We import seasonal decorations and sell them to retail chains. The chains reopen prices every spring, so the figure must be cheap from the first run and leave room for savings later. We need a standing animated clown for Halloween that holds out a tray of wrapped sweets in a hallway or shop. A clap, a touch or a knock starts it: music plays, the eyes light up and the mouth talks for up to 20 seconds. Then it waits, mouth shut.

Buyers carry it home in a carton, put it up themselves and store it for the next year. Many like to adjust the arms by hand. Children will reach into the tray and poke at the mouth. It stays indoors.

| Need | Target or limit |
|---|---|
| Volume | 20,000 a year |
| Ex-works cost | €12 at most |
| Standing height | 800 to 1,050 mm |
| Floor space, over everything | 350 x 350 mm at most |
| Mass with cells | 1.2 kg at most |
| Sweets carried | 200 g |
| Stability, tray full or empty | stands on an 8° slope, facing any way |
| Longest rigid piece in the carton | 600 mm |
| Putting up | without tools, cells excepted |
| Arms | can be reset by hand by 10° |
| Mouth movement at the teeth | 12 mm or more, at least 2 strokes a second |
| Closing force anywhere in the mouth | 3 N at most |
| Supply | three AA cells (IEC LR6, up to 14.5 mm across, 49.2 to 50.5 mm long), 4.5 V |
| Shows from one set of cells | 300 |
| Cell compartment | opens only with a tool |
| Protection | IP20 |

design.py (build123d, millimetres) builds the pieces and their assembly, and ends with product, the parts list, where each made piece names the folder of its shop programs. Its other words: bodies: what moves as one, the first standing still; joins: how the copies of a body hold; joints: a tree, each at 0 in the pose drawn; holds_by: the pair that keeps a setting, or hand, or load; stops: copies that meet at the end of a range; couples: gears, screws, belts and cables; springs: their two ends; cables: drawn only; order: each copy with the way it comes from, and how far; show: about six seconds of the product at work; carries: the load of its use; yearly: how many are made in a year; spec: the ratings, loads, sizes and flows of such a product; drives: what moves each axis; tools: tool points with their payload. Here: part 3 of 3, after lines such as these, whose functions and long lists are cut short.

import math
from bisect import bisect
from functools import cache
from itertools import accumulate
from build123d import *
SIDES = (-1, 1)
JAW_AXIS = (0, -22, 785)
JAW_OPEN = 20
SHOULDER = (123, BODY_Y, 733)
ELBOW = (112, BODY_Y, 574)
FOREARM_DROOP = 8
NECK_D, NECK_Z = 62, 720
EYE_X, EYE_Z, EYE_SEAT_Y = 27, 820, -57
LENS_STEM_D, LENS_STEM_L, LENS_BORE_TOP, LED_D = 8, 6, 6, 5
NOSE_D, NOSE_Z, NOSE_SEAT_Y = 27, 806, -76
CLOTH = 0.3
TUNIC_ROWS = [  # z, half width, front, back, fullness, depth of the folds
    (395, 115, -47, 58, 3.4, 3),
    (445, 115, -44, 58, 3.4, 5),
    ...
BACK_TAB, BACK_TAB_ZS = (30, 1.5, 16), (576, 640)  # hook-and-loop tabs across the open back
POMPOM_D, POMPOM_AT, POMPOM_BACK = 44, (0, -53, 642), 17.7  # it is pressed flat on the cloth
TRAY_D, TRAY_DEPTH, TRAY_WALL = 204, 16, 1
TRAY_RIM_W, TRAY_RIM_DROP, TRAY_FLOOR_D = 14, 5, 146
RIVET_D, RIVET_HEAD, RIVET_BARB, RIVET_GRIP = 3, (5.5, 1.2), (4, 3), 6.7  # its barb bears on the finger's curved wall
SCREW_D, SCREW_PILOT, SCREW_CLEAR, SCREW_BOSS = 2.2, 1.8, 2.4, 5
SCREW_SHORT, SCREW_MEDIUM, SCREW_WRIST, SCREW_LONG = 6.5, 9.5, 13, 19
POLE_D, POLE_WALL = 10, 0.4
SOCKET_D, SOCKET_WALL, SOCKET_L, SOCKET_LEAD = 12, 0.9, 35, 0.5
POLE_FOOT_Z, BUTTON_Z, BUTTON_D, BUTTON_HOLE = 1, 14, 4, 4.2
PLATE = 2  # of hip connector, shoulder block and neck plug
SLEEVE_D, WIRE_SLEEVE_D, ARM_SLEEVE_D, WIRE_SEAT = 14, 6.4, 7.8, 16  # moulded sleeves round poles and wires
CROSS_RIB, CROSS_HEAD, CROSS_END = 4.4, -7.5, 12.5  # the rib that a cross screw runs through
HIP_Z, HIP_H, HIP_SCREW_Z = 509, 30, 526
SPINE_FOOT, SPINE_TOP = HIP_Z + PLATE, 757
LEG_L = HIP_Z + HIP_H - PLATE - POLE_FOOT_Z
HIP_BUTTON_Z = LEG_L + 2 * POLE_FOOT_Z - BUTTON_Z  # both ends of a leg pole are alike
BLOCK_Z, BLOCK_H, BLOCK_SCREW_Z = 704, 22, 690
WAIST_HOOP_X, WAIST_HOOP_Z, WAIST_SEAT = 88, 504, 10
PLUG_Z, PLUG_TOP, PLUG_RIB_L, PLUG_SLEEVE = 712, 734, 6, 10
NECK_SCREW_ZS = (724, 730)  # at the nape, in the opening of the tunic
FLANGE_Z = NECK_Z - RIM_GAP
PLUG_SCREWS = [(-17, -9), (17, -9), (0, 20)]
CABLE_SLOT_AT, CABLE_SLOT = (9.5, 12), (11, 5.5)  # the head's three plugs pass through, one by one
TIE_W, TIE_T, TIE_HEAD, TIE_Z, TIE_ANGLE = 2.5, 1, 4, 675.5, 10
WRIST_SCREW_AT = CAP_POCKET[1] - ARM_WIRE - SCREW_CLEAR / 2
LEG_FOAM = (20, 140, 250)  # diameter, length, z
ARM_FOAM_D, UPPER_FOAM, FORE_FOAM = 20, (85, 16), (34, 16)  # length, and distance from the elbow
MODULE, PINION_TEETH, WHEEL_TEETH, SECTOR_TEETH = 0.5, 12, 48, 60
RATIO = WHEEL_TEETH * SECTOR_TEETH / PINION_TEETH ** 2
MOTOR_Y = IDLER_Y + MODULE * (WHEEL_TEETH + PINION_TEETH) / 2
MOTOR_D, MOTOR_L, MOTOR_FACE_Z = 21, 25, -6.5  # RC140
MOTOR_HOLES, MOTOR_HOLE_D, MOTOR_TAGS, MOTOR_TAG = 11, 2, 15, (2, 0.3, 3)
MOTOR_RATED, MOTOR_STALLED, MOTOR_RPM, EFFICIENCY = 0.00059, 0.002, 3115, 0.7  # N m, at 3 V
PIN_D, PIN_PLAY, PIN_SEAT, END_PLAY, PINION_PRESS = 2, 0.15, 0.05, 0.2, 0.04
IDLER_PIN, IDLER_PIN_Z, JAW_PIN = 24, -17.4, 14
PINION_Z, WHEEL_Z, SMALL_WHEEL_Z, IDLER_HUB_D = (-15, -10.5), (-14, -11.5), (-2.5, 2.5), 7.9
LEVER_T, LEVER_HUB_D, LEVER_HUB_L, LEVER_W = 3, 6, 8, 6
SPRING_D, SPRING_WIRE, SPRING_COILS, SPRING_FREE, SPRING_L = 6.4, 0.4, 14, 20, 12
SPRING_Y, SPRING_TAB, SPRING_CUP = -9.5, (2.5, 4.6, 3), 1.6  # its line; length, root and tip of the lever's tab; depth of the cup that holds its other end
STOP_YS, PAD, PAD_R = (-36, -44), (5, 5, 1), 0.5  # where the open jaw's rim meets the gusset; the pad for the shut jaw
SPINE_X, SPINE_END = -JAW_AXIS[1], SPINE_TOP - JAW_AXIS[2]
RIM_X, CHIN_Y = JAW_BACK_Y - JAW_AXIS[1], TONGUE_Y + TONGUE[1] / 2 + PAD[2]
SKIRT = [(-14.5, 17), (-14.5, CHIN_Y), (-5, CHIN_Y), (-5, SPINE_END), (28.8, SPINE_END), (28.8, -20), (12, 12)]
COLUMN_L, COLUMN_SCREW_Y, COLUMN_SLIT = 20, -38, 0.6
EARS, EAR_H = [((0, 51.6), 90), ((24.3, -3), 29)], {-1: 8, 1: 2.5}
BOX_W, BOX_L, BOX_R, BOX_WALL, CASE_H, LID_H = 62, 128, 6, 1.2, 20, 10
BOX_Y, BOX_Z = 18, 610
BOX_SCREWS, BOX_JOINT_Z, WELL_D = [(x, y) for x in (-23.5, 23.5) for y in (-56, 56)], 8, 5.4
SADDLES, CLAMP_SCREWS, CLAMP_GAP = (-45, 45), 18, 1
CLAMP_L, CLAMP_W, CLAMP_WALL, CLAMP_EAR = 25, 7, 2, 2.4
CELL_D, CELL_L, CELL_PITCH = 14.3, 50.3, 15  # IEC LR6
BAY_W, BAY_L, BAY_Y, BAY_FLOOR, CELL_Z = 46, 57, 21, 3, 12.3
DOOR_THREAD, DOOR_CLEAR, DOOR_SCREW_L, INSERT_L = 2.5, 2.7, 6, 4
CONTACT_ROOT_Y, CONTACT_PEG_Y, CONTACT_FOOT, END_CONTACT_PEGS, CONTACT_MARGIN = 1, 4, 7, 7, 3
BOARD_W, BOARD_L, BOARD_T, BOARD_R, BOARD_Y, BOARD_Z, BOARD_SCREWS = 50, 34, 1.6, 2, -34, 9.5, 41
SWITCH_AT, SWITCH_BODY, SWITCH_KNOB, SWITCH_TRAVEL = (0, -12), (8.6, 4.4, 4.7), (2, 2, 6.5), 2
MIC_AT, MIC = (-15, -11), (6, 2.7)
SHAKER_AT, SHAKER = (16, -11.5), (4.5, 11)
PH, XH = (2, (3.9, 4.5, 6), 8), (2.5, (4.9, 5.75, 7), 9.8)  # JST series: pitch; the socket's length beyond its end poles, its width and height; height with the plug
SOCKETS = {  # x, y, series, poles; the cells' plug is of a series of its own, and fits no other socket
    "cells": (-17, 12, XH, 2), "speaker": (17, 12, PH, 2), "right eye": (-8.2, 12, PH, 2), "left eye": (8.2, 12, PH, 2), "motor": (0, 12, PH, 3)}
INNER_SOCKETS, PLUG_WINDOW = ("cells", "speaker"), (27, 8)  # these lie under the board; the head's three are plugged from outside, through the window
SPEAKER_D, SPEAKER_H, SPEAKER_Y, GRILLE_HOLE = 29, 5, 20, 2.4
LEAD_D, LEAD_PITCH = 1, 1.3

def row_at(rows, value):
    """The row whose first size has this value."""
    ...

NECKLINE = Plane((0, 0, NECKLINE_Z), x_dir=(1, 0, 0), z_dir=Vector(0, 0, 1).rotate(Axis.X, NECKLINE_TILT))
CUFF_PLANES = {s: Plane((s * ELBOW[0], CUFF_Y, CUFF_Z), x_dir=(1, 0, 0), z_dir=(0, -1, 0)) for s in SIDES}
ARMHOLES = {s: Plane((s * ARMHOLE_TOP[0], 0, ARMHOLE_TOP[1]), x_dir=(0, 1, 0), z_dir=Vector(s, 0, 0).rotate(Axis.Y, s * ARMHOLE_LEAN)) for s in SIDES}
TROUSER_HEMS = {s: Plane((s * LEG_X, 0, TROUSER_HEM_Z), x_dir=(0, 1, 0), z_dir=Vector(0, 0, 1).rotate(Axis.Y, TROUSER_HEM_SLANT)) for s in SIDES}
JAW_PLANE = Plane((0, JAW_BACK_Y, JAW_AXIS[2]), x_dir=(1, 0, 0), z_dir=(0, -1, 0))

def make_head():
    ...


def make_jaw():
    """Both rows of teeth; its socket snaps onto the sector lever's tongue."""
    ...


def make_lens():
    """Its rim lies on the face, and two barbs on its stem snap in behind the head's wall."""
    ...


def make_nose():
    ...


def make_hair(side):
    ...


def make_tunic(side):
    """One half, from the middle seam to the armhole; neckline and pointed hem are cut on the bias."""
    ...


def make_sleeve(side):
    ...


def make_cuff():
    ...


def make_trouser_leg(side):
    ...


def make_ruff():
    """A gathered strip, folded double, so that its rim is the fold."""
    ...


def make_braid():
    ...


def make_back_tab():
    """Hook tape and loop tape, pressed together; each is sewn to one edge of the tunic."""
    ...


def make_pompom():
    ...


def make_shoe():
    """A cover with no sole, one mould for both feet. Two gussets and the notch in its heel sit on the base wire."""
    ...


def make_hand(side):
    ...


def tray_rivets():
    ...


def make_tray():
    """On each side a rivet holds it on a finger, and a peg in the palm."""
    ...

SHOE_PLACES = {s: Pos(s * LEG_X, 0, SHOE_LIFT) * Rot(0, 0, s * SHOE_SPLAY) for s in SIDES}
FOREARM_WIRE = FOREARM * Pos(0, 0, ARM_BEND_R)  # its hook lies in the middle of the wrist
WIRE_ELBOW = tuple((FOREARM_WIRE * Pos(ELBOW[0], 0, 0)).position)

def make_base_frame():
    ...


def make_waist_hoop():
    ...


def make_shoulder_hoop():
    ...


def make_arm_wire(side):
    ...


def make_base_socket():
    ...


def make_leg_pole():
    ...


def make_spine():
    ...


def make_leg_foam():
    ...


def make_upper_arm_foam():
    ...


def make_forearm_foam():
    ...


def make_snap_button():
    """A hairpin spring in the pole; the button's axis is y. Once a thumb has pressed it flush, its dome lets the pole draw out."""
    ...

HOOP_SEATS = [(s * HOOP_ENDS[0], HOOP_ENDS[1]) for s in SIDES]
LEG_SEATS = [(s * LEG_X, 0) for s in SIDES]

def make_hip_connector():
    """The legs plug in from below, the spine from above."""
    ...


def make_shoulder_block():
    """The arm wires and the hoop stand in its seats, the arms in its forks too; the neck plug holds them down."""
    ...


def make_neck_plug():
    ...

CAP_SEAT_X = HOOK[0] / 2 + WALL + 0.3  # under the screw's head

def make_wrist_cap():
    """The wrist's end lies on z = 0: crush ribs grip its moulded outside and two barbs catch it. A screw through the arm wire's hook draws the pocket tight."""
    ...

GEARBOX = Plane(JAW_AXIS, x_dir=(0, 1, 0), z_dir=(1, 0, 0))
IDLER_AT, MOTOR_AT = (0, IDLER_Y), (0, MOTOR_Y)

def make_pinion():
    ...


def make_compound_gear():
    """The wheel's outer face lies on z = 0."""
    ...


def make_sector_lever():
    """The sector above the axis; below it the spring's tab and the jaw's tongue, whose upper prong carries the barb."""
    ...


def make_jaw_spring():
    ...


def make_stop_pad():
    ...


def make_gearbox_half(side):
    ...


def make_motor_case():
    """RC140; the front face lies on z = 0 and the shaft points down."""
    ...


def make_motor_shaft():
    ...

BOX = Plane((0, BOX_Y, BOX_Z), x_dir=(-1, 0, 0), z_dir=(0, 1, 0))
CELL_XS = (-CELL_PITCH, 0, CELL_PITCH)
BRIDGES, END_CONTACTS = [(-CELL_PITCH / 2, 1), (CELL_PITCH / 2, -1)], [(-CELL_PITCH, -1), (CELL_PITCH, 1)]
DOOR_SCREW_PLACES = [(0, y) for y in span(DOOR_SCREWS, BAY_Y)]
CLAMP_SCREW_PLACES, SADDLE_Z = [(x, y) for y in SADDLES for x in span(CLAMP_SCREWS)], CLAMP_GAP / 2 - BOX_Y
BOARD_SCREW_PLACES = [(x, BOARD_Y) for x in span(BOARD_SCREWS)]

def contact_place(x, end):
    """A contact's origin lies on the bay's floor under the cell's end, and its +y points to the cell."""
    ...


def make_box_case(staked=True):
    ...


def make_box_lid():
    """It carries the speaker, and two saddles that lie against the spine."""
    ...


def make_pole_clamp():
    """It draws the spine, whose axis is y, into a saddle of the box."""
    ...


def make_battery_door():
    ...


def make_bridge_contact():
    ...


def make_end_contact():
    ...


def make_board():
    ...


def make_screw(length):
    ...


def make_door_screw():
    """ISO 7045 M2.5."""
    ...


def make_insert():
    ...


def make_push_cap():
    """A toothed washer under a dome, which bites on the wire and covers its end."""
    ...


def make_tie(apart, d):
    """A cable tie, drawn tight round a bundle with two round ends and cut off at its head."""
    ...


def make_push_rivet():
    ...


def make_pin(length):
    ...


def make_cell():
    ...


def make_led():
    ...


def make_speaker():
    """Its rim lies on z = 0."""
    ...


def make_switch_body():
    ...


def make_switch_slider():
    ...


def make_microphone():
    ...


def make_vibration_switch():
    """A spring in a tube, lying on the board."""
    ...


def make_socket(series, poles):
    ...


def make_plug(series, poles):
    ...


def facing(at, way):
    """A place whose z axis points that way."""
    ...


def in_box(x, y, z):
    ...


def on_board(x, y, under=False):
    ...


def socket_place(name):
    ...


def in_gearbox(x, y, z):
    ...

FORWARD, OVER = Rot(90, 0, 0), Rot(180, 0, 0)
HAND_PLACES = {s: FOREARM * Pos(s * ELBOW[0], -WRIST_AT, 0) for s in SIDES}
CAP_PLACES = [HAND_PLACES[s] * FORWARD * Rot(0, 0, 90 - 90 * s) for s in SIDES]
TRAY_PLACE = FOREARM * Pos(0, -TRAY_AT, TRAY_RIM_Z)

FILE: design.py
EYE_PLACES = [Pos(s * EYE_X, EYE_SEAT_Y, EYE_Z) * FORWARD for s in SIDES]
UPPER_ARMS = [facing((s * ELBOW[0], *WIRE_ELBOW[1:]), (s * (SHOULDER[0] - ELBOW[0]), *(a - b for a, b in zip(SHOULDER[1:], WIRE_ELBOW[1:])))) for s in SIDES]
SPRING_FOOT = in_gearbox(LEVER_W / 2, SPRING_Y, 0) * Rot(0, 90, 0)

if __name__ == "__main__":
    short_screw, medium_screw, wrist_screw, long_screw = (make_screw(length) for length in (SCREW_SHORT, SCREW_MEDIUM, SCREW_WRIST, SCREW_LONG))
    shoe, socket, pole, button, leg_foam = make_shoe(), make_base_socket(), make_leg_pole(), make_snap_button(), make_leg_foam()
    upper_foam, fore_foam, cap, cuff = make_upper_arm_foam(), make_forearm_foam(), make_wrist_cap(), make_cuff()
    lens, led, cell, bridge, end_contact = make_lens(), make_led(), make_cell(), make_bridge_contact(), make_end_contact()
    socket_2, plug_2, rivet, back_tab = make_socket(PH, 2), make_plug(PH, 2), make_push_rivet(), make_back_tab()
    push_cap, clamp, door_screw, insert = make_push_cap(), make_pole_clamp(), make_door_screw(), make_insert()
    assembly = Compound(children=[
        Pos() * make_base_frame(),  # Base frame-1
        *[Pos(x, y, 0) * socket for x, y in LEG_SEATS],  # Base socket
        *[SHOE_PLACES[s] * shoe for s in SIDES],  # Shoe
        *[Pos(x, y, POLE_FOOT_Z) * pole for x, y in LEG_SEATS],  # Leg pole
        *[Pos(x, y, z) * Rot(0, turn, 0) * button for z, turn in ((BUTTON_Z, 0), (HIP_BUTTON_Z, 180)) for x, y in LEG_SEATS],  # Snap button
        *[Pos(x, y, LEG_FOAM[2]) * leg_foam for x, y in LEG_SEATS],  # Leg foam
        Pos(0, 0, HIP_Z) * make_hip_connector(),  # Hip connector-1
        Pos() * make_waist_hoop(),  # Waist hoop-1
        *[Pos(x, y, HIP_Z + WAIST_SEAT) * push_cap for x, y in HOOP_SEATS],  # Push cap
        Pos(0, 0, SPINE_FOOT) * make_spine(),  # Spine-1
        Pos(0, 0, BLOCK_Z) * make_shoulder_block(),  # Shoulder block-1
        *[Pos(0, CROSS_HEAD, z) * FORWARD * long_screw for z in (HIP_SCREW_Z, BLOCK_SCREW_Z)],  # Cross screw
        Pos() * make_shoulder_hoop(),  # Shoulder hoop-1
        Pos() * make_arm_wire(-1),  # Arm wire left-1
        Pos() * make_arm_wire(1),  # Arm wire right-1
        *[place * Pos(0, 0, UPPER_FOAM[1]) * upper_foam for place in UPPER_ARMS],  # Upper arm foam
        *[FOREARM_WIRE * Pos(s * ELBOW[0], -FORE_FOAM[1], 0) * FORWARD * fore_foam for s in SIDES],  # Forearm foam
        *[place * cap for place in CAP_PLACES],  # Wrist cap
        HAND_PLACES[-1] * make_hand(-1),  # Hand left-1
        HAND_PLACES[1] * make_hand(1),  # Hand right-1
        *[place * Pos(CAP_SEAT_X, 0, WRIST_SCREW_AT) * Rot(0, 90, 0) * wrist_screw for place in CAP_PLACES],  # Wrist screw
        TRAY_PLACE * make_tray(),  # Tray-1
        *[TRAY_PLACE * Pos(x, y, TRAY_RIM_DROP) * rivet for x, y in tray_rivets()],  # Tray rivet
        Pos(0, 0, FLANGE_Z) * make_neck_plug(),  # Neck plug-1
        *[Pos(x, y, PLUG_Z + PLATE) * medium_screw for x, y in PLUG_SCREWS],  # Plug screw
        GEARBOX.location * make_gearbox_half(-1),  # Gearbox left-1
        GEARBOX.location * make_gearbox_half(1),  # Gearbox right-1
        in_gearbox(*MOTOR_AT, MOTOR_FACE_Z) * make_motor_case(),  # Motor-1
        in_gearbox(*MOTOR_AT, MOTOR_FACE_Z) * make_motor_shaft(),  # Motor rotor-1
        in_gearbox(*MOTOR_AT, PINION_Z[0]) * make_pinion(),  # Pinion-1
        in_gearbox(*IDLER_AT, WHEEL_Z[0]) * make_compound_gear(),  # Compound gear-1
        in_gearbox(*IDLER_AT, IDLER_PIN_Z) * make_pin(IDLER_PIN),  # Gear pin-1
        GEARBOX.location * make_sector_lever(),  # Sector lever-1
        in_gearbox(0, 0, -JAW_PIN / 2) * make_pin(JAW_PIN),  # Jaw pin-1
        SPRING_FOOT * make_jaw_spring(),  # Jaw spring-1
        in_gearbox(SKIRT[1][0] + PAD[0] / 2 + 0.5, CHIN_Y, 0) * FORWARD * make_stop_pad(),  # Stop pad-1
        *[in_gearbox(*at, EAR_H[1]) * medium_screw for at, _ in EARS],  # Gearbox screw
        in_gearbox(SPINE_X, COLUMN_SCREW_Y, -CROSS_HEAD) * long_screw,  # Column screw-1
        Pos() * make_head(),  # Head-1
        *[facing((0, NECK_D / 2, z), (0, 1, 0)) * short_screw for z in NECK_SCREW_ZS],  # Neck screw
        JAW_PLANE.location * make_jaw(),  # Jaw-1
        Pos(0, NOSE_SEAT_Y, NOSE_Z) * FORWARD * make_nose(),  # Nose-1
        *[place * lens for place in EYE_PLACES],  # Eye lens
        *[place * Pos(0, 0, -LENS_STEM_L - 1) * led for place in EYE_PLACES],  # Eye LED
        Pos() * make_hair(-1),  # Hair left-1
        Pos() * make_hair(1),  # Hair right-1
        BOX.location * make_box_case(),  # Box case-1
        BOX.location * make_box_lid(),  # Box lid-1
        *[in_box(x, y, BOX_JOINT_Z - BOX_WALL) * OVER * medium_screw for x, y in BOX_SCREWS],  # Box screw
        *[in_box(0, y, -BOX_Y) * OVER * clamp for y in SADDLES],  # Pole clamp
        *[in_box(x, y, SADDLE_Z - CLAMP_GAP - CLAMP_EAR) * OVER * medium_screw for x, y in CLAMP_SCREW_PLACES],  # Clamp screw
        Pos(0, 0, TIE_Z) * Rot(0, 0, TIE_ANGLE) * Pos(LEAD_PITCH / 2, 0, 0) * make_tie(LEAD_PITCH, POLE_D),  # Spine tie-1
        *[in_box(x, y, CASE_H) * insert for x, y in DOOR_SCREW_PLACES],  # Door insert
        in_box(0, BAY_Y, CASE_H) * make_battery_door(),  # Battery door-1
        *[in_box(x, y, CASE_H + BOX_WALL) * door_screw for x, y in DOOR_SCREW_PLACES],  # Door screw
        *[BOX.location * contact_place(x, end) * bridge for x, end in BRIDGES],  # Bridge contact
        *[BOX.location * contact_place(x, end) * end_contact for x, end in END_CONTACTS],  # End contact
        *[in_box(x, BAY_Y - up * CELL_L / 2, CELL_Z) * Rot(-90 * up, 0, 0) * cell for x, up in zip(CELL_XS, (1, -1, 1))],  # Cell
        in_box(0, BOARD_Y, BOARD_Z) * make_board(),  # Board-1
        *[in_box(x, y, BOARD_Z) * OVER * short_screw for x, y in BOARD_SCREW_PLACES],  # Board screw
        on_board(*SWITCH_AT) * make_switch_body(),  # Switch-1
        on_board(*SWITCH_AT) * Pos(-SWITCH_TRAVEL / 2, 0, 0) * make_switch_slider(),  # Switch slider-1
        on_board(*MIC_AT) * make_microphone(),  # Microphone-1
        on_board(*SHAKER_AT) * make_vibration_switch(),  # Vibration switch-1
        socket_place("cells") * make_socket(XH, 2),  # Supply socket-1
        socket_place("cells") * make_plug(XH, 2),  # Supply plug-1
        *[socket_place(name) * socket_2 for name in ("speaker", "right eye", "left eye")],  # Two-pole socket
        *[socket_place(name) * plug_2 for name in ("speaker", "right eye", "left eye")],  # Two-pole plug
        socket_place("motor") * make_socket(PH, 3),  # Three-pole socket-1
        socket_place("motor") * make_plug(PH, 3),  # Three-pole plug-1
        in_box(0, SPEAKER_Y, BOX_WALL - LID_H) * make_speaker(),  # Speaker-1
        TROUSER_HEMS[-1].location * make_trouser_leg(-1),  # Trouser leg left-1
        TROUSER_HEMS[1].location * make_trouser_leg(1),  # Trouser leg right-1
        NECKLINE.location * make_tunic(-1),  # Tunic left-1
        NECKLINE.location * make_tunic(1),  # Tunic right-1
        ARMHOLES[-1].location * make_sleeve(-1),  # Sleeve left-1
        ARMHOLES[1].location * make_sleeve(1),  # Sleeve right-1
        CUFF_PLANES[-1].location * cuff,  # Cuff left-1
        CUFF_PLANES[1].location * cuff,  # Cuff right-1
        NECKLINE.location * make_ruff(),  # Ruff-1
        NECKLINE.location * make_braid(),  # Braid-1
        Pos(POMPOM_AT) * make_pompom(),  # Pompom-1
        *[Pos(0, row_at(TUNIC_ROWS, z)[3] + CLOTH, z) * back_tab for z in BACK_TAB_ZS],  # Back tab
    ])


# ================================================================ product
def made(name, material, finish, **more):
    return {name: {"folder": name.lower().replace(" ", "_"), "material": material, "finish": finish, **more}}


def bought(name, what, **more):
    return {name: {"bought": what, **more}}


def screws(length, *names):
    return {name: {"bought": f"TAPPING {SCREW_D}x{length}"} for name in names}


def copies(name, count=2):
    return [f"{name}-{k + 1}" for k in range(count)]


def put(names, way=None, travel=30, **more):
    names = [names] if isinstance(names, str) else names
    return {"put": names, **({"from": list(way), "travel": travel} if way else {}), **more}


def lead(points, first, last, colour):
    """A wire on the frame through points, with its directions at both ends."""
    points = [Vector(p.position if isinstance(p, Location) else p) for p in points]
    ways = [Vector(first), *((c - b).normalized() + (b - a).normalized() for a, b, c in zip(points, points[1:], points[2:])), Vector(last)]
    return {"d": LEAD_D, "finish": f"{colour} plastic", "through": [["frame", list(p), list(w.normalized())] for p, w in zip(points, ways)]}


def pole_of(name, k):
    """Where in the box a plug's pole ends, counted from 0."""
    x, y, (pitch, _, height), poles = SOCKETS[name]
    return x + pitch * ((poles - 1) / 2 - k), BOARD_Y + y, BOARD_Z - height if name in INNER_SOCKETS else BOARD_Z + BOARD_T + height


UP, DOWN, FRONT, BACK, LEFT, RIGHT = (0, 0, 1), (0, 0, -1), (0, -1, 0), (0, 1, 0), (-1, 0, 0), (1, 0, 0)
SOCKET_COPIES, PLUG_COPIES = ([f"Supply {part}-1", *copies(f"Two-pole {part}", 3), f"Three-pole {part}-1"] for part in ("socket", "plug"))


def cell_lead(k, contact, colour):
    (x, y, z), (cx, end) = pole_of("cells", k), contact
    cy = BAY_Y + end * (CELL_L / 2 - CONTACT_PEG_Y)
    between = [(-19, -18), (-22, 10), (-18, 38), (0, 38.5), (cx - 4, cy - 3)] if end > 0 else [((x + cx) / 2, (y + cy) / 2)]
    return lead([in_box(x, y, z), *(in_box(u, v, -4.5) for u, v in between), in_box(cx, cy, BAY_FLOOR)], FRONT, BACK, colour)


def speaker_lead(k):
    x, y, z = pole_of("speaker", k)
    tag = in_box(x - 11, SPEAKER_Y - 10, BOX_WALL - LID_H + 3)
    return lead([in_box(x, y, z), in_box(x, y + 6, -3.5), in_box(x - 5, -2, -2.5), tag], FRONT, (0, -0.5, 1), "yellow")

def head_lead(k, socket, pole, rest, last, colour):
    """The k-th of six: from its plug across the back of the box and up its side, under the tie on the spine, and through shoulder block and neck plug."""
    x, y, top = pole_of(socket, pole)
    across, (hx, hy), side = LEAD_PITCH * (2.5 - k), CABLE_SLOT_AT, -BOX_W / 2 - 3
    lane = y - 5 + across
    on_spine = lambda d, z: Vector(d / 2 + LEAD_PITCH / 2, 0, z).rotate(Axis.Z, TIE_ANGLE + 10 * across)
    return lead([in_box(x, y, top), in_box(x - 1.5, y - 1, top + 3.5), in_box(x - 8, lane, top + 5), in_box(side + 7, lane, top + 4.5),
                 in_box(side, lane + 6, CASE_H - 2), in_box(side, 5, 4 + across), in_box(side, 38, -6 + across), (28, 2 + across, 658), (14, 1 + across, 666),
                 *(on_spine(POLE_D, TIE_Z + z) for z in (-2, 0, 1.5)), on_spine(SLEEVE_D + 3, BLOCK_Z - BLOCK_H - 1), (hx - across, hy - 1, BLOCK_Z - 18),
                 *((hx - across, hy, z) for z in (BLOCK_Z - 4, PLUG_Z + 3, PLUG_TOP - 4)), *rest], BACK, last, colour)


def motor_lead(k, y, colour):
    """On the outer poles of its plug, so that an eye's plug can't reach both."""
    tag = in_gearbox(0, y, MOTOR_FACE_Z + MOTOR_L + MOTOR_TAG[2]).position
    return head_lead(2 + k, "motor", 2 * k, [(10 + k, 14, 744), (19 + k, 11, 759), (27 + k, -8, 792), tag + Vector(8 - k, 1, -5), tag], LEFT, colour)


def eye_lead(side, k, colour):
    """Soldered to its LED on the bench; its plug goes in through the eye's hole ahead of the lens."""
    aside = LEAD_PITCH * (k - 0.5)
    way = [(15, 10, 742), (21, 5, 757), (32, -12, 785), (32, -34, 812)] if side > 0 else [(6, 12, 742), (1, 14, 757), (-13, 13, 772), (-24, 2, 788), (-29, -32, 812)]
    leg = Vector(side * EYE_X + 2.5 * (k - 0.5), EYE_SEAT_Y + LENS_STEM_L + 5, EYE_Z)
    return head_lead(2 + 2 * side + k, "right eye" if side > 0 else "left eye", k, [*((x + aside, y, z) for x, y, z in way), leg], FRONT, colour)


CREAM, BLACK_CLOTH, RED_CLOTH = "#d9cba6 plastic", "#1b1b1b fabric", "#d23c26 fabric"
STEEL, DARK, NATURAL = "mild steel S235", "#202020 plastic", "#f0ece0 plastic"
MOTOR = "DC motor RC140 with D-cut shaft, 1.5 to 6 V, 0.42 A stalled at 3 V"
SWITCH = "slide switch SPDT 8.6 x 4.4, 1 A"
ALONG_FOREARM, ABOVE_TRAY = (tuple(Vector(v).rotate(Axis.X, FOREARM_DROOP)) for v in (FRONT, UP))
TRAY_MIDDLE = list((TRAY_PLACE * Pos(0, 0, TRAY_RIM_DROP - TRAY_DEPTH)).position)

product = {
    "name": "With candy tray",
    "yearly": 20000,
    "pieces": {
        **made("Base frame", STEEL, "black paint"), **made("Base socket", STEEL, "black paint"),
        **made("Leg pole", STEEL, "black paint"), **made("Spine", STEEL, "black paint"),
        **made("Waist hoop", STEEL, "zinc steel"), **made("Shoulder hoop", STEEL, "zinc steel"),
        **made("Arm wire left", STEEL, "zinc steel"), **made("Arm wire right", STEEL, "zinc steel"),
        **made("Hip connector", "PP", DARK), **made("Shoulder block", "PP", DARK), **made("Neck plug", "ABS", CREAM), **made("Wrist cap", "PP", CREAM),
        **made("Leg foam", "foam", "#e8e8e8 foam"), **made("Upper arm foam", "foam", "#e8e8e8 foam"), **made("Forearm foam", "foam", "#e8e8e8 foam"),
        **made("Shoe", "HDPE", "#141414 plastic"), **made("Hand left", "HDPE", CREAM), **made("Hand right", "HDPE", CREAM),
        **made("Tray", "ABS", "chrome"),
        **made("Head", "HDPE", CREAM), **made("Jaw", "ABS", CREAM), **made("Nose", "HDPE", "#1c1012 plastic"), **made("Eye lens", "PS", "#ff2a20 clear plastic"),
        **made("Gearbox left", "ABS", NATURAL), **made("Gearbox right", "ABS", NATURAL),
        **made("Pinion", "PA6", NATURAL), **made("Compound gear", "acetal (POM)", "#ffffff plastic"), **made("Sector lever", "PA6", NATURAL),
        **made("Jaw spring", "spring steel", "steel"), **made("Stop pad", "rubber EPDM", "black rubber"),
        **made("Box case", "ABS", DARK, set=True), **made("Box lid", "ABS", DARK), **made("Battery door", "ABS", DARK), **made("Pole clamp", "ABS", DARK),
        **made("Bridge contact", "spring steel", "nickel", flexible=True), **made("End contact", "spring steel", "nickel", flexible=True),
        **made("Board", "FR4", "green"),
        **made("Trouser leg left", "fabric", BLACK_CLOTH), **made("Trouser leg right", "fabric", RED_CLOTH),
        **made("Tunic left", "fabric", BLACK_CLOTH), **made("Tunic right", "fabric", RED_CLOTH),
        **made("Sleeve left", "fabric", RED_CLOTH), **made("Sleeve right", "fabric", BLACK_CLOTH),
        **made("Cuff left", "fabric", BLACK_CLOTH, folder="cuff"), **made("Cuff right", "fabric", RED_CLOTH, folder="cuff"),
        **made("Ruff", "fabric", "#f2eeee fabric"),
        **bought("Braid", "rickrack braid 7 mm, polyester", material="fabric", finish=BLACK_CLOTH, grams=1),
        **bought("Pompom", "yarn pompom 44 mm", material="felt", finish="#111111 felt", grams=3),
        **bought("Hair left", "doll hair weft, polyester fibre", material="felt", finish="#f07424 felt", grams=4),
        **bought("Hair right", "doll hair weft, polyester fibre, combed the other way", material="felt", finish="#f07424 felt", grams=4),
        **bought("Snap button", "snap button for 10 mm tube, 4 mm head", material="spring steel", finish="zinc steel", grams=1, flexible=True),
        **bought("Tray rivet", f"nylon push rivet {RIVET_D} x {RIVET_GRIP}", material="PA6", finish=DARK, grams=0.1, flexible=True),
        **bought("Push cap", "capped push-on fastener for 2 mm wire", material="spring steel", finish="zinc steel", grams=0.3, flexible=True),
        **bought("Spine tie", "cable tie 2.5 x 100", material="PA6", finish=NATURAL, grams=0.2),
        **bought("Back tab", "sew-on hook-and-loop tape 16 mm, a pair", material="fabric", finish=BLACK_CLOTH, grams=0.3),
        **bought("Motor", MOTOR, material="steel", finish="zinc steel", grams=18), **bought("Motor rotor", MOTOR, material="steel", finish="steel", grams=1),
        **bought("Gear pin", f"ISO2338 {PIN_D}x{IDLER_PIN}"), **bought("Jaw pin", f"ISO2338 {PIN_D}x{JAW_PIN}"),
        **bought("Eye LED", "LED 5", finish="#ff2a20 clear plastic"), **bought("Cell", "CELL AA", grams=23),
        **bought("Speaker", "speaker 29 mm, 32 ohm 0.5 W", material="steel", finish="zinc steel", grams=5),
        **bought("Switch", SWITCH, material="steel", finish="zinc steel", grams=0.5), **bought("Switch slider", SWITCH, material="PA6", finish=DARK, grams=0.1),
        **bought("Microphone", "electret microphone 6 x 2.7, 4.5 V", material="aluminium", finish="aluminium", grams=0.3),
        **bought("Vibration switch", "spring vibration switch SW-18010P, 12 V 20 mA", material="PA6", finish=DARK, grams=0.3),
        **bought("Supply socket", "JST B2B-XH-A socket, 3 A", material="PA6", finish=NATURAL, grams=0.3),
        **bought("Supply plug", "JST XHP-2 plug, 3 A", material="PA6", finish=NATURAL, grams=0.2),
        **bought("Two-pole socket", "JST B2B-PH-K socket, 2 A", material="PA6", finish=NATURAL, grams=0.2),
        **bought("Two-pole plug", "JST PHR-2 plug, 2 A", material="PA6", finish=NATURAL, grams=0.1),
        **bought("Three-pole socket", "JST B3B-PH-K socket, 2 A", material="PA6", finish=NATURAL, grams=0.3),
        **bought("Three-pole plug", "JST PHR-3 plug, 2 A", material="PA6", finish=NATURAL, grams=0.2),
        **bought("Door screw", f"ISO7045 M{DOOR_THREAD}x{DOOR_SCREW_L}"), **bought("Door insert", f"INSERT M{DOOR_THREAD}x{INSERT_L}"),
        **screws(SCREW_SHORT, "Neck screw", "Board screw"),
        **screws(SCREW_MEDIUM, "Plug screw", "Gearbox screw", "Box screw", "Clamp screw"),
        **screws(SCREW_WRIST, "Wrist screw"), **screws(SCREW_LONG, "Cross screw", "Column screw"),
    },
    "bodies": {
        "frame": ["Base frame-1"],
        "jaw": ["Jaw-1", "Sector lever-1"],
        "idler": ["Compound gear-1"],
        "rotor": ["Motor rotor-1", "Pinion-1"],
        "slider": ["Switch slider-1"],
    },
    "joins": [
        *(["Base frame-1", c, "weld"] for c in copies("Base socket")),  # MIG
        *([c, "Base frame-1", "rests"] for c in copies("Shoe")),
        *([a, b, "snap"] for a, b in zip(copies("Snap button", 4), 2 * copies("Leg pole"))),
        *([a, b, "snap"] for a, b in zip(copies("Snap button", 4), [*copies("Base socket"), "Hip connector-1", "Hip connector-1"])),
        *([a, b, "press"] for a, b in zip(copies("Leg foam"), copies("Leg pole"))),
        *([c, "Waist hoop-1", "clamp"] for c in copies("Push cap")),
        *([c, "Spine-1", "clamp"] for c in (*copies("Pole clamp"), "Box lid-1", "Gearbox left-1", "Gearbox right-1")),
        ["Spine tie-1", "Spine-1", "tie"],
        *([f"{part}-{k}", f"Arm wire {side}-1", "press"] for k, side in ((1, "left"), (2, "right")) for part in ("Upper arm foam", "Forearm foam")),
        ["Hand left-1", "Wrist cap-1", "snap"], ["Hand right-1", "Wrist cap-2", "snap"],
        ["Tray rivet-1", "Hand left-1", "snap"], ["Tray rivet-2", "Hand right-1", "snap"], *([c, "Tray-1", "snap"] for c in copies("Tray rivet")),
        ["Pinion-1", "Motor rotor-1", "press"], ["Jaw-1", "Sector lever-1", "snap"],
        ["Stop pad-1", "Gearbox left-1", "glue"],  # self-adhesive
        *([c, "Head-1", "snap"] for c in ("Nose-1", *copies("Eye lens"))),
        *([c, "Head-1", "snap"] for c in ("Hair left-1", "Hair right-1")),  # knotted ends, pushed through the scalp
        *([a, b, "glue"] for a, b in zip(copies("Eye LED"), copies("Eye lens"))),
        *(["Box case-1", c, "stake"] for c in (*copies("Bridge contact"), *copies("End contact"))),
        *([c, "Box case-1", "press"] for c in copies("Door insert")),  # knurled, and melted in
        *([c, "Board-1", "solder"] for c in ("Switch-1", "Microphone-1", "Vibration switch-1", *SOCKET_COPIES)),
        # The plugs hold by their friction lock
        *([a, b, "press"] for a, b in zip(PLUG_COPIES, SOCKET_COPIES)),
        ["Speaker-1", "Box lid-1", "glue"],
        *([f"{a} {side}-1", f"{b} {side}-1", "sew"] for side in ("left", "right") for a, b in (("Sleeve", "Tunic"), ("Cuff", "Sleeve"), ("Trouser leg", "Tunic"))),
        *([f"Tunic {side}-1", c, how] for side in ("left", "right") for c, how in (("Shoulder hoop-1", "rests"), ("Ruff-1", "sew"))),
        ["Tunic left-1", "Tunic right-1", "sew"],  # down the front only: behind, the edges just meet, and part over neck screws, cells, plugs and switch
        *([c, f"Tunic {side}-1", "sew"] for c in copies("Back tab") for side in ("left", "right")),
        ["Trouser leg left-1", "Trouser leg right-1", "sew"], ["Braid-1", "Ruff-1", "sew"],
        *(["Pompom-1", f"Tunic {side}-1", "glue"] for side in ("left", "right")),
    ],
    "joints": [
        {"name": "jaw", "type": "hinge", "on": "frame", "moves": "jaw", "at": JAW_AXIS, "axis": RIGHT, "range": [0, JAW_OPEN]},
        {"name": "idler", "type": "hinge", "on": "frame", "moves": "idler", "at": in_gearbox(*IDLER_AT, 0).position, "axis": RIGHT},
        {"name": "rotor", "type": "hinge", "on": "frame", "moves": "rotor", "at": in_gearbox(*MOTOR_AT, 0).position, "axis": RIGHT},
        {"name": "switch", "type": "slide", "on": "frame", "moves": "slider", "at": on_board(*SWITCH_AT).position, "axis": LEFT, "range": [0, SWITCH_TRAVEL],
         "holds_by": ["Switch slider-1", "Switch-1"]},
    ],
    "stops": [
        {"joint": "jaw", "at": 0, "between": ["Sector lever-1", "Stop pad-1"]},
        {"joint": "jaw", "at": JAW_OPEN, "between": ["Jaw-1", "Gearbox left-1"]},
        *({"joint": "switch", "at": at, "between": ["Switch slider-1", "Switch-1"]} for at in (0, SWITCH_TRAVEL)),
    ],
    "couples": [
        {"follows": "idler", "drive": "jaw", "ratio": -SECTOR_TEETH / PINION_TEETH, "between": ["Compound gear-1", "Sector lever-1"]},
        {"follows": "rotor", "drive": "idler", "ratio": -WHEEL_TEETH / PINION_TEETH, "between": ["Pinion-1", "Compound gear-1"]},
    ],
    "springs": [{"copy": "Jaw spring-1", "from": ["jaw", SPRING_FOOT.position], "to": ["frame", (SPRING_FOOT * Pos(0, 0, SPRING_L)).position]}],
    # The motor drives the jaw both ways. The spring only carries the jaw's weight, so that the mouth stays shut without power:
    # spring less weight is 1.5 mN m shut and 4.5 open, and a stroke's inertia takes 3 more.
    "drives": [{"joint": "jaw", "by": ["Motor-1", "Motor rotor-1"], "rated": round(MOTOR_RATED * RATIO * EFFICIENCY, 4),
                "peak": round(MOTOR_STALLED * RATIO * EFFICIENCY, 4), "speed": round(6 * MOTOR_RPM / RATIO), "brake": False}],
    "tools": [{"on": "Tray-1", "at": TRAY_MIDDLE, "payload_kg": 0.2}],
    "carries": [{"on": ["Tray-1"], "newtons": 2}],
    # One rail: three AA cells, 4.5 V, 0.5 A while it plays and 0.8 A at the peak, on the red and black leads to J1, the only XH plug. In plus lie the
    # resettable fuse F1 (0.75 A held), the slide switch SW1, which cuts everything, and Q9 and Q10, which block reversed cells.
    # Jaw motor: the bridge Q1 to Q4 pulses it either way at two thirds duty (3 V, 0.42 A stalled) and brakes it; J3, orange and brown.
    # Speaker: the voice chip U2, which holds 40 s of sound, drives its 32 ohm through the bridge Q5 to Q8 with 0.4 W; J2, two yellow leads.
    # Eyes: two red LEDs, 16 mA each, from Q11 through R7 and R12 while U2 plays; J5 and J6, green and blue.
    # Microphone (through Q12) and vibration switch stand on the board and wake U1. No brake, encoder or fan.
    "cables": [
        cell_lead(0, END_CONTACTS[1], "red"), cell_lead(1, END_CONTACTS[0], "black"), speaker_lead(0), speaker_lead(1),
        motor_lead(0, MOTOR_Y + MOTOR_TAGS / 2, "orange"), motor_lead(1, MOTOR_Y - MOTOR_TAGS / 2, "brown"),
        *(eye_lead(side, k, colour) for side in SIDES for k, colour in enumerate(("green", "blue"))),
    ],
    "order": [
        {"group": "board", "steps": [
            put("Board-1"), put(["Switch-1", "Switch slider-1"], BACK, 10), put(["Microphone-1", "Vibration switch-1"], BACK, 10),
            put(["Supply socket-1", "Two-pole socket-1"], FRONT, 10), put(["Two-pole socket-2", "Two-pole socket-3", "Three-pole socket-1"], BACK, 10)]},
        {"group": "lid", "steps": [put("Box lid-1"), put("Speaker-1", BACK, 12)]},
        {"group": "control box", "steps": [
            put("Box case-1"), put(copies("Door insert"), BACK, 10), put([*copies("Bridge contact"), *copies("End contact")], BACK, 20),
            put("@board", FRONT, 25), put(copies("Board screw"), FRONT, 20), put(["Supply plug-1", "Two-pole plug-1"], FRONT, 15),
            put("@lid", FRONT, 15), put(copies("Box screw", 4), FRONT, 30)]},
        {"group": "motor", "steps": [put(["Motor-1", "Motor rotor-1"]), put("Pinion-1", LEFT, 10)]},
        {"group": "gearbox", "steps": [
            put("Gearbox left-1"), put(["Gear pin-1", "Jaw pin-1"], RIGHT, 25), put("Compound gear-1", RIGHT, 25), put("Sector lever-1", RIGHT, 15),
            put("@motor", RIGHT, 25), put("Jaw spring-1", RIGHT, 10), put("Gearbox right-1", RIGHT, 25), put(copies("Gearbox screw"), RIGHT, 12),
            put("Stop pad-1", FRONT, 10)]},
        *({"group": f"eye {k}", "steps": [put(f"Eye lens-{k}"), put(f"Eye LED-{k}", BACK, 12)]} for k in (1, 2)),
        {"group": "head", "steps": [
            put("Head-1"), put("@eye 1", FRONT, 25), put("@eye 2", FRONT, 25), put("Nose-1", FRONT, 10),
            put("Hair left-1", LEFT, 30), put("Hair right-1", RIGHT, 30)]},
        *({"group": f"{side} arm", "steps": [
            put(f"Arm wire {side}-1"), *(put(f"{foam}-{k}", along=f"Arm wire {side}-1") for foam in ("Forearm foam", "Upper arm foam")),
            put(f"Wrist cap-{k}", ALONG_FOREARM, 30), put(f"Wrist screw-{k}", way, 20)]} for k, side, way in ((1, "left", LEFT), (2, "right", RIGHT))),
        {"group": "costume", "steps": [
            put("Tunic right-1"), put("Tunic left-1", LEFT, 30), put("Sleeve left-1", LEFT, 30), put("Sleeve right-1", RIGHT, 30),
            put(["Cuff left-1", "Cuff right-1"], FRONT, 30), put("Trouser leg left-1", DOWN, 100), put("Trouser leg right-1", DOWN, 100),
            put("Pompom-1", FRONT, 20), put(copies("Back tab"), BACK, 10), put("Ruff-1", UP, 40), put("Braid-1", UP, 20)]},
        {"group": "tray", "steps": [put("Tray-1"), put("Hand left-1", LEFT, 30), put("Hand right-1", RIGHT, 30), put(copies("Tray rivet"), ABOVE_TRAY, 12)]},
        {"group": "upper body", "steps": [
            put("Hip connector-1"), put("Waist hoop-1", DOWN, 25), put(copies("Push cap"), UP, 10),
            put("Spine-1", UP, HIP_H), put("Cross screw-1", FRONT, 20),
            put("@control box", BACK, 20), put(copies("Pole clamp"), FRONT, 10), put(copies("Clamp screw", 4), FRONT, 12),
            put("Shoulder block-1", UP, 80), put("Cross screw-2", FRONT, 20), put("Shoulder hoop-1", UP, 70),
            put("@left arm", path=[[0, 0, 25], [-100, 0, 0]]), put("@right arm", path=[[0, 0, 25], [100, 0, 0]]),
            put("Neck plug-1", UP, 50), put(copies("Plug screw", 3), UP, 25),
            put("@gearbox", UP, 25), put("Column screw-1", RIGHT, 20),  # the gearbox is turned square to the shoulders, then clamped
            put("@costume", UP, 200),  # the ruff drops over the neck; the tunic is open behind and is wrapped round the frame
            put("@head", path=[[0, 0, 16], [0, -10, 16], [0, -11.4, 0], [0, 0, 94]]),  # the plugs of motor and eyes are dropped through the neck plug first
            put(copies("Neck screw"), BACK, 40), put(["Two-pole plug-2", "Two-pole plug-3", "Three-pole plug-1"], BACK, 30),  # through the open back of the tunic
            put("Spine tie-1", in_place="tied"), put("Jaw-1", FRONT, 60), put("@tray", ALONG_FOREARM, 30)]},
        *({"group": f"leg {k}", "steps": [
            put(f"Leg pole-{k}"), put(f"Leg foam-{k}", UP, 320), put(f"Snap button-{k}", DOWN, 50), put(f"Snap button-{k + 2}", UP, 50)]} for k in (1, 2)),
        put("Base frame-1"), put(copies("Base socket"), UP),
        put("@leg 1", UP, SOCKET_L), put("@leg 2", UP, SOCKET_L),  # a thumb holds each button in; the shoes slide down afterwards, and up again to free it
        put(copies("Shoe"), UP, LEG_L + 10), put("@upper body", UP, 500),
        put(copies("Cell", 3), BACK, 60), put("Battery door-1", BACK, 40), put(copies("Door screw"), BACK, 40),  # through the open back of the tunic
    ],
    "show": [
        {"light": True, "seconds": 0.6},
        *({"move": {"jaw": angle}, "seconds": 0.18} for wide in (18, 12, 18, 8, 16, 18, 10, 18, 14, 18, 8, 16, 18, 18) for angle in (wide, 0)),  # braked short of the open stop
        {"light": False, "seconds": 0.4},
    ],
    "spec": {"size": [300, 300, 910], "grams": 990, "volts": 4.5, "ip": 20},
}
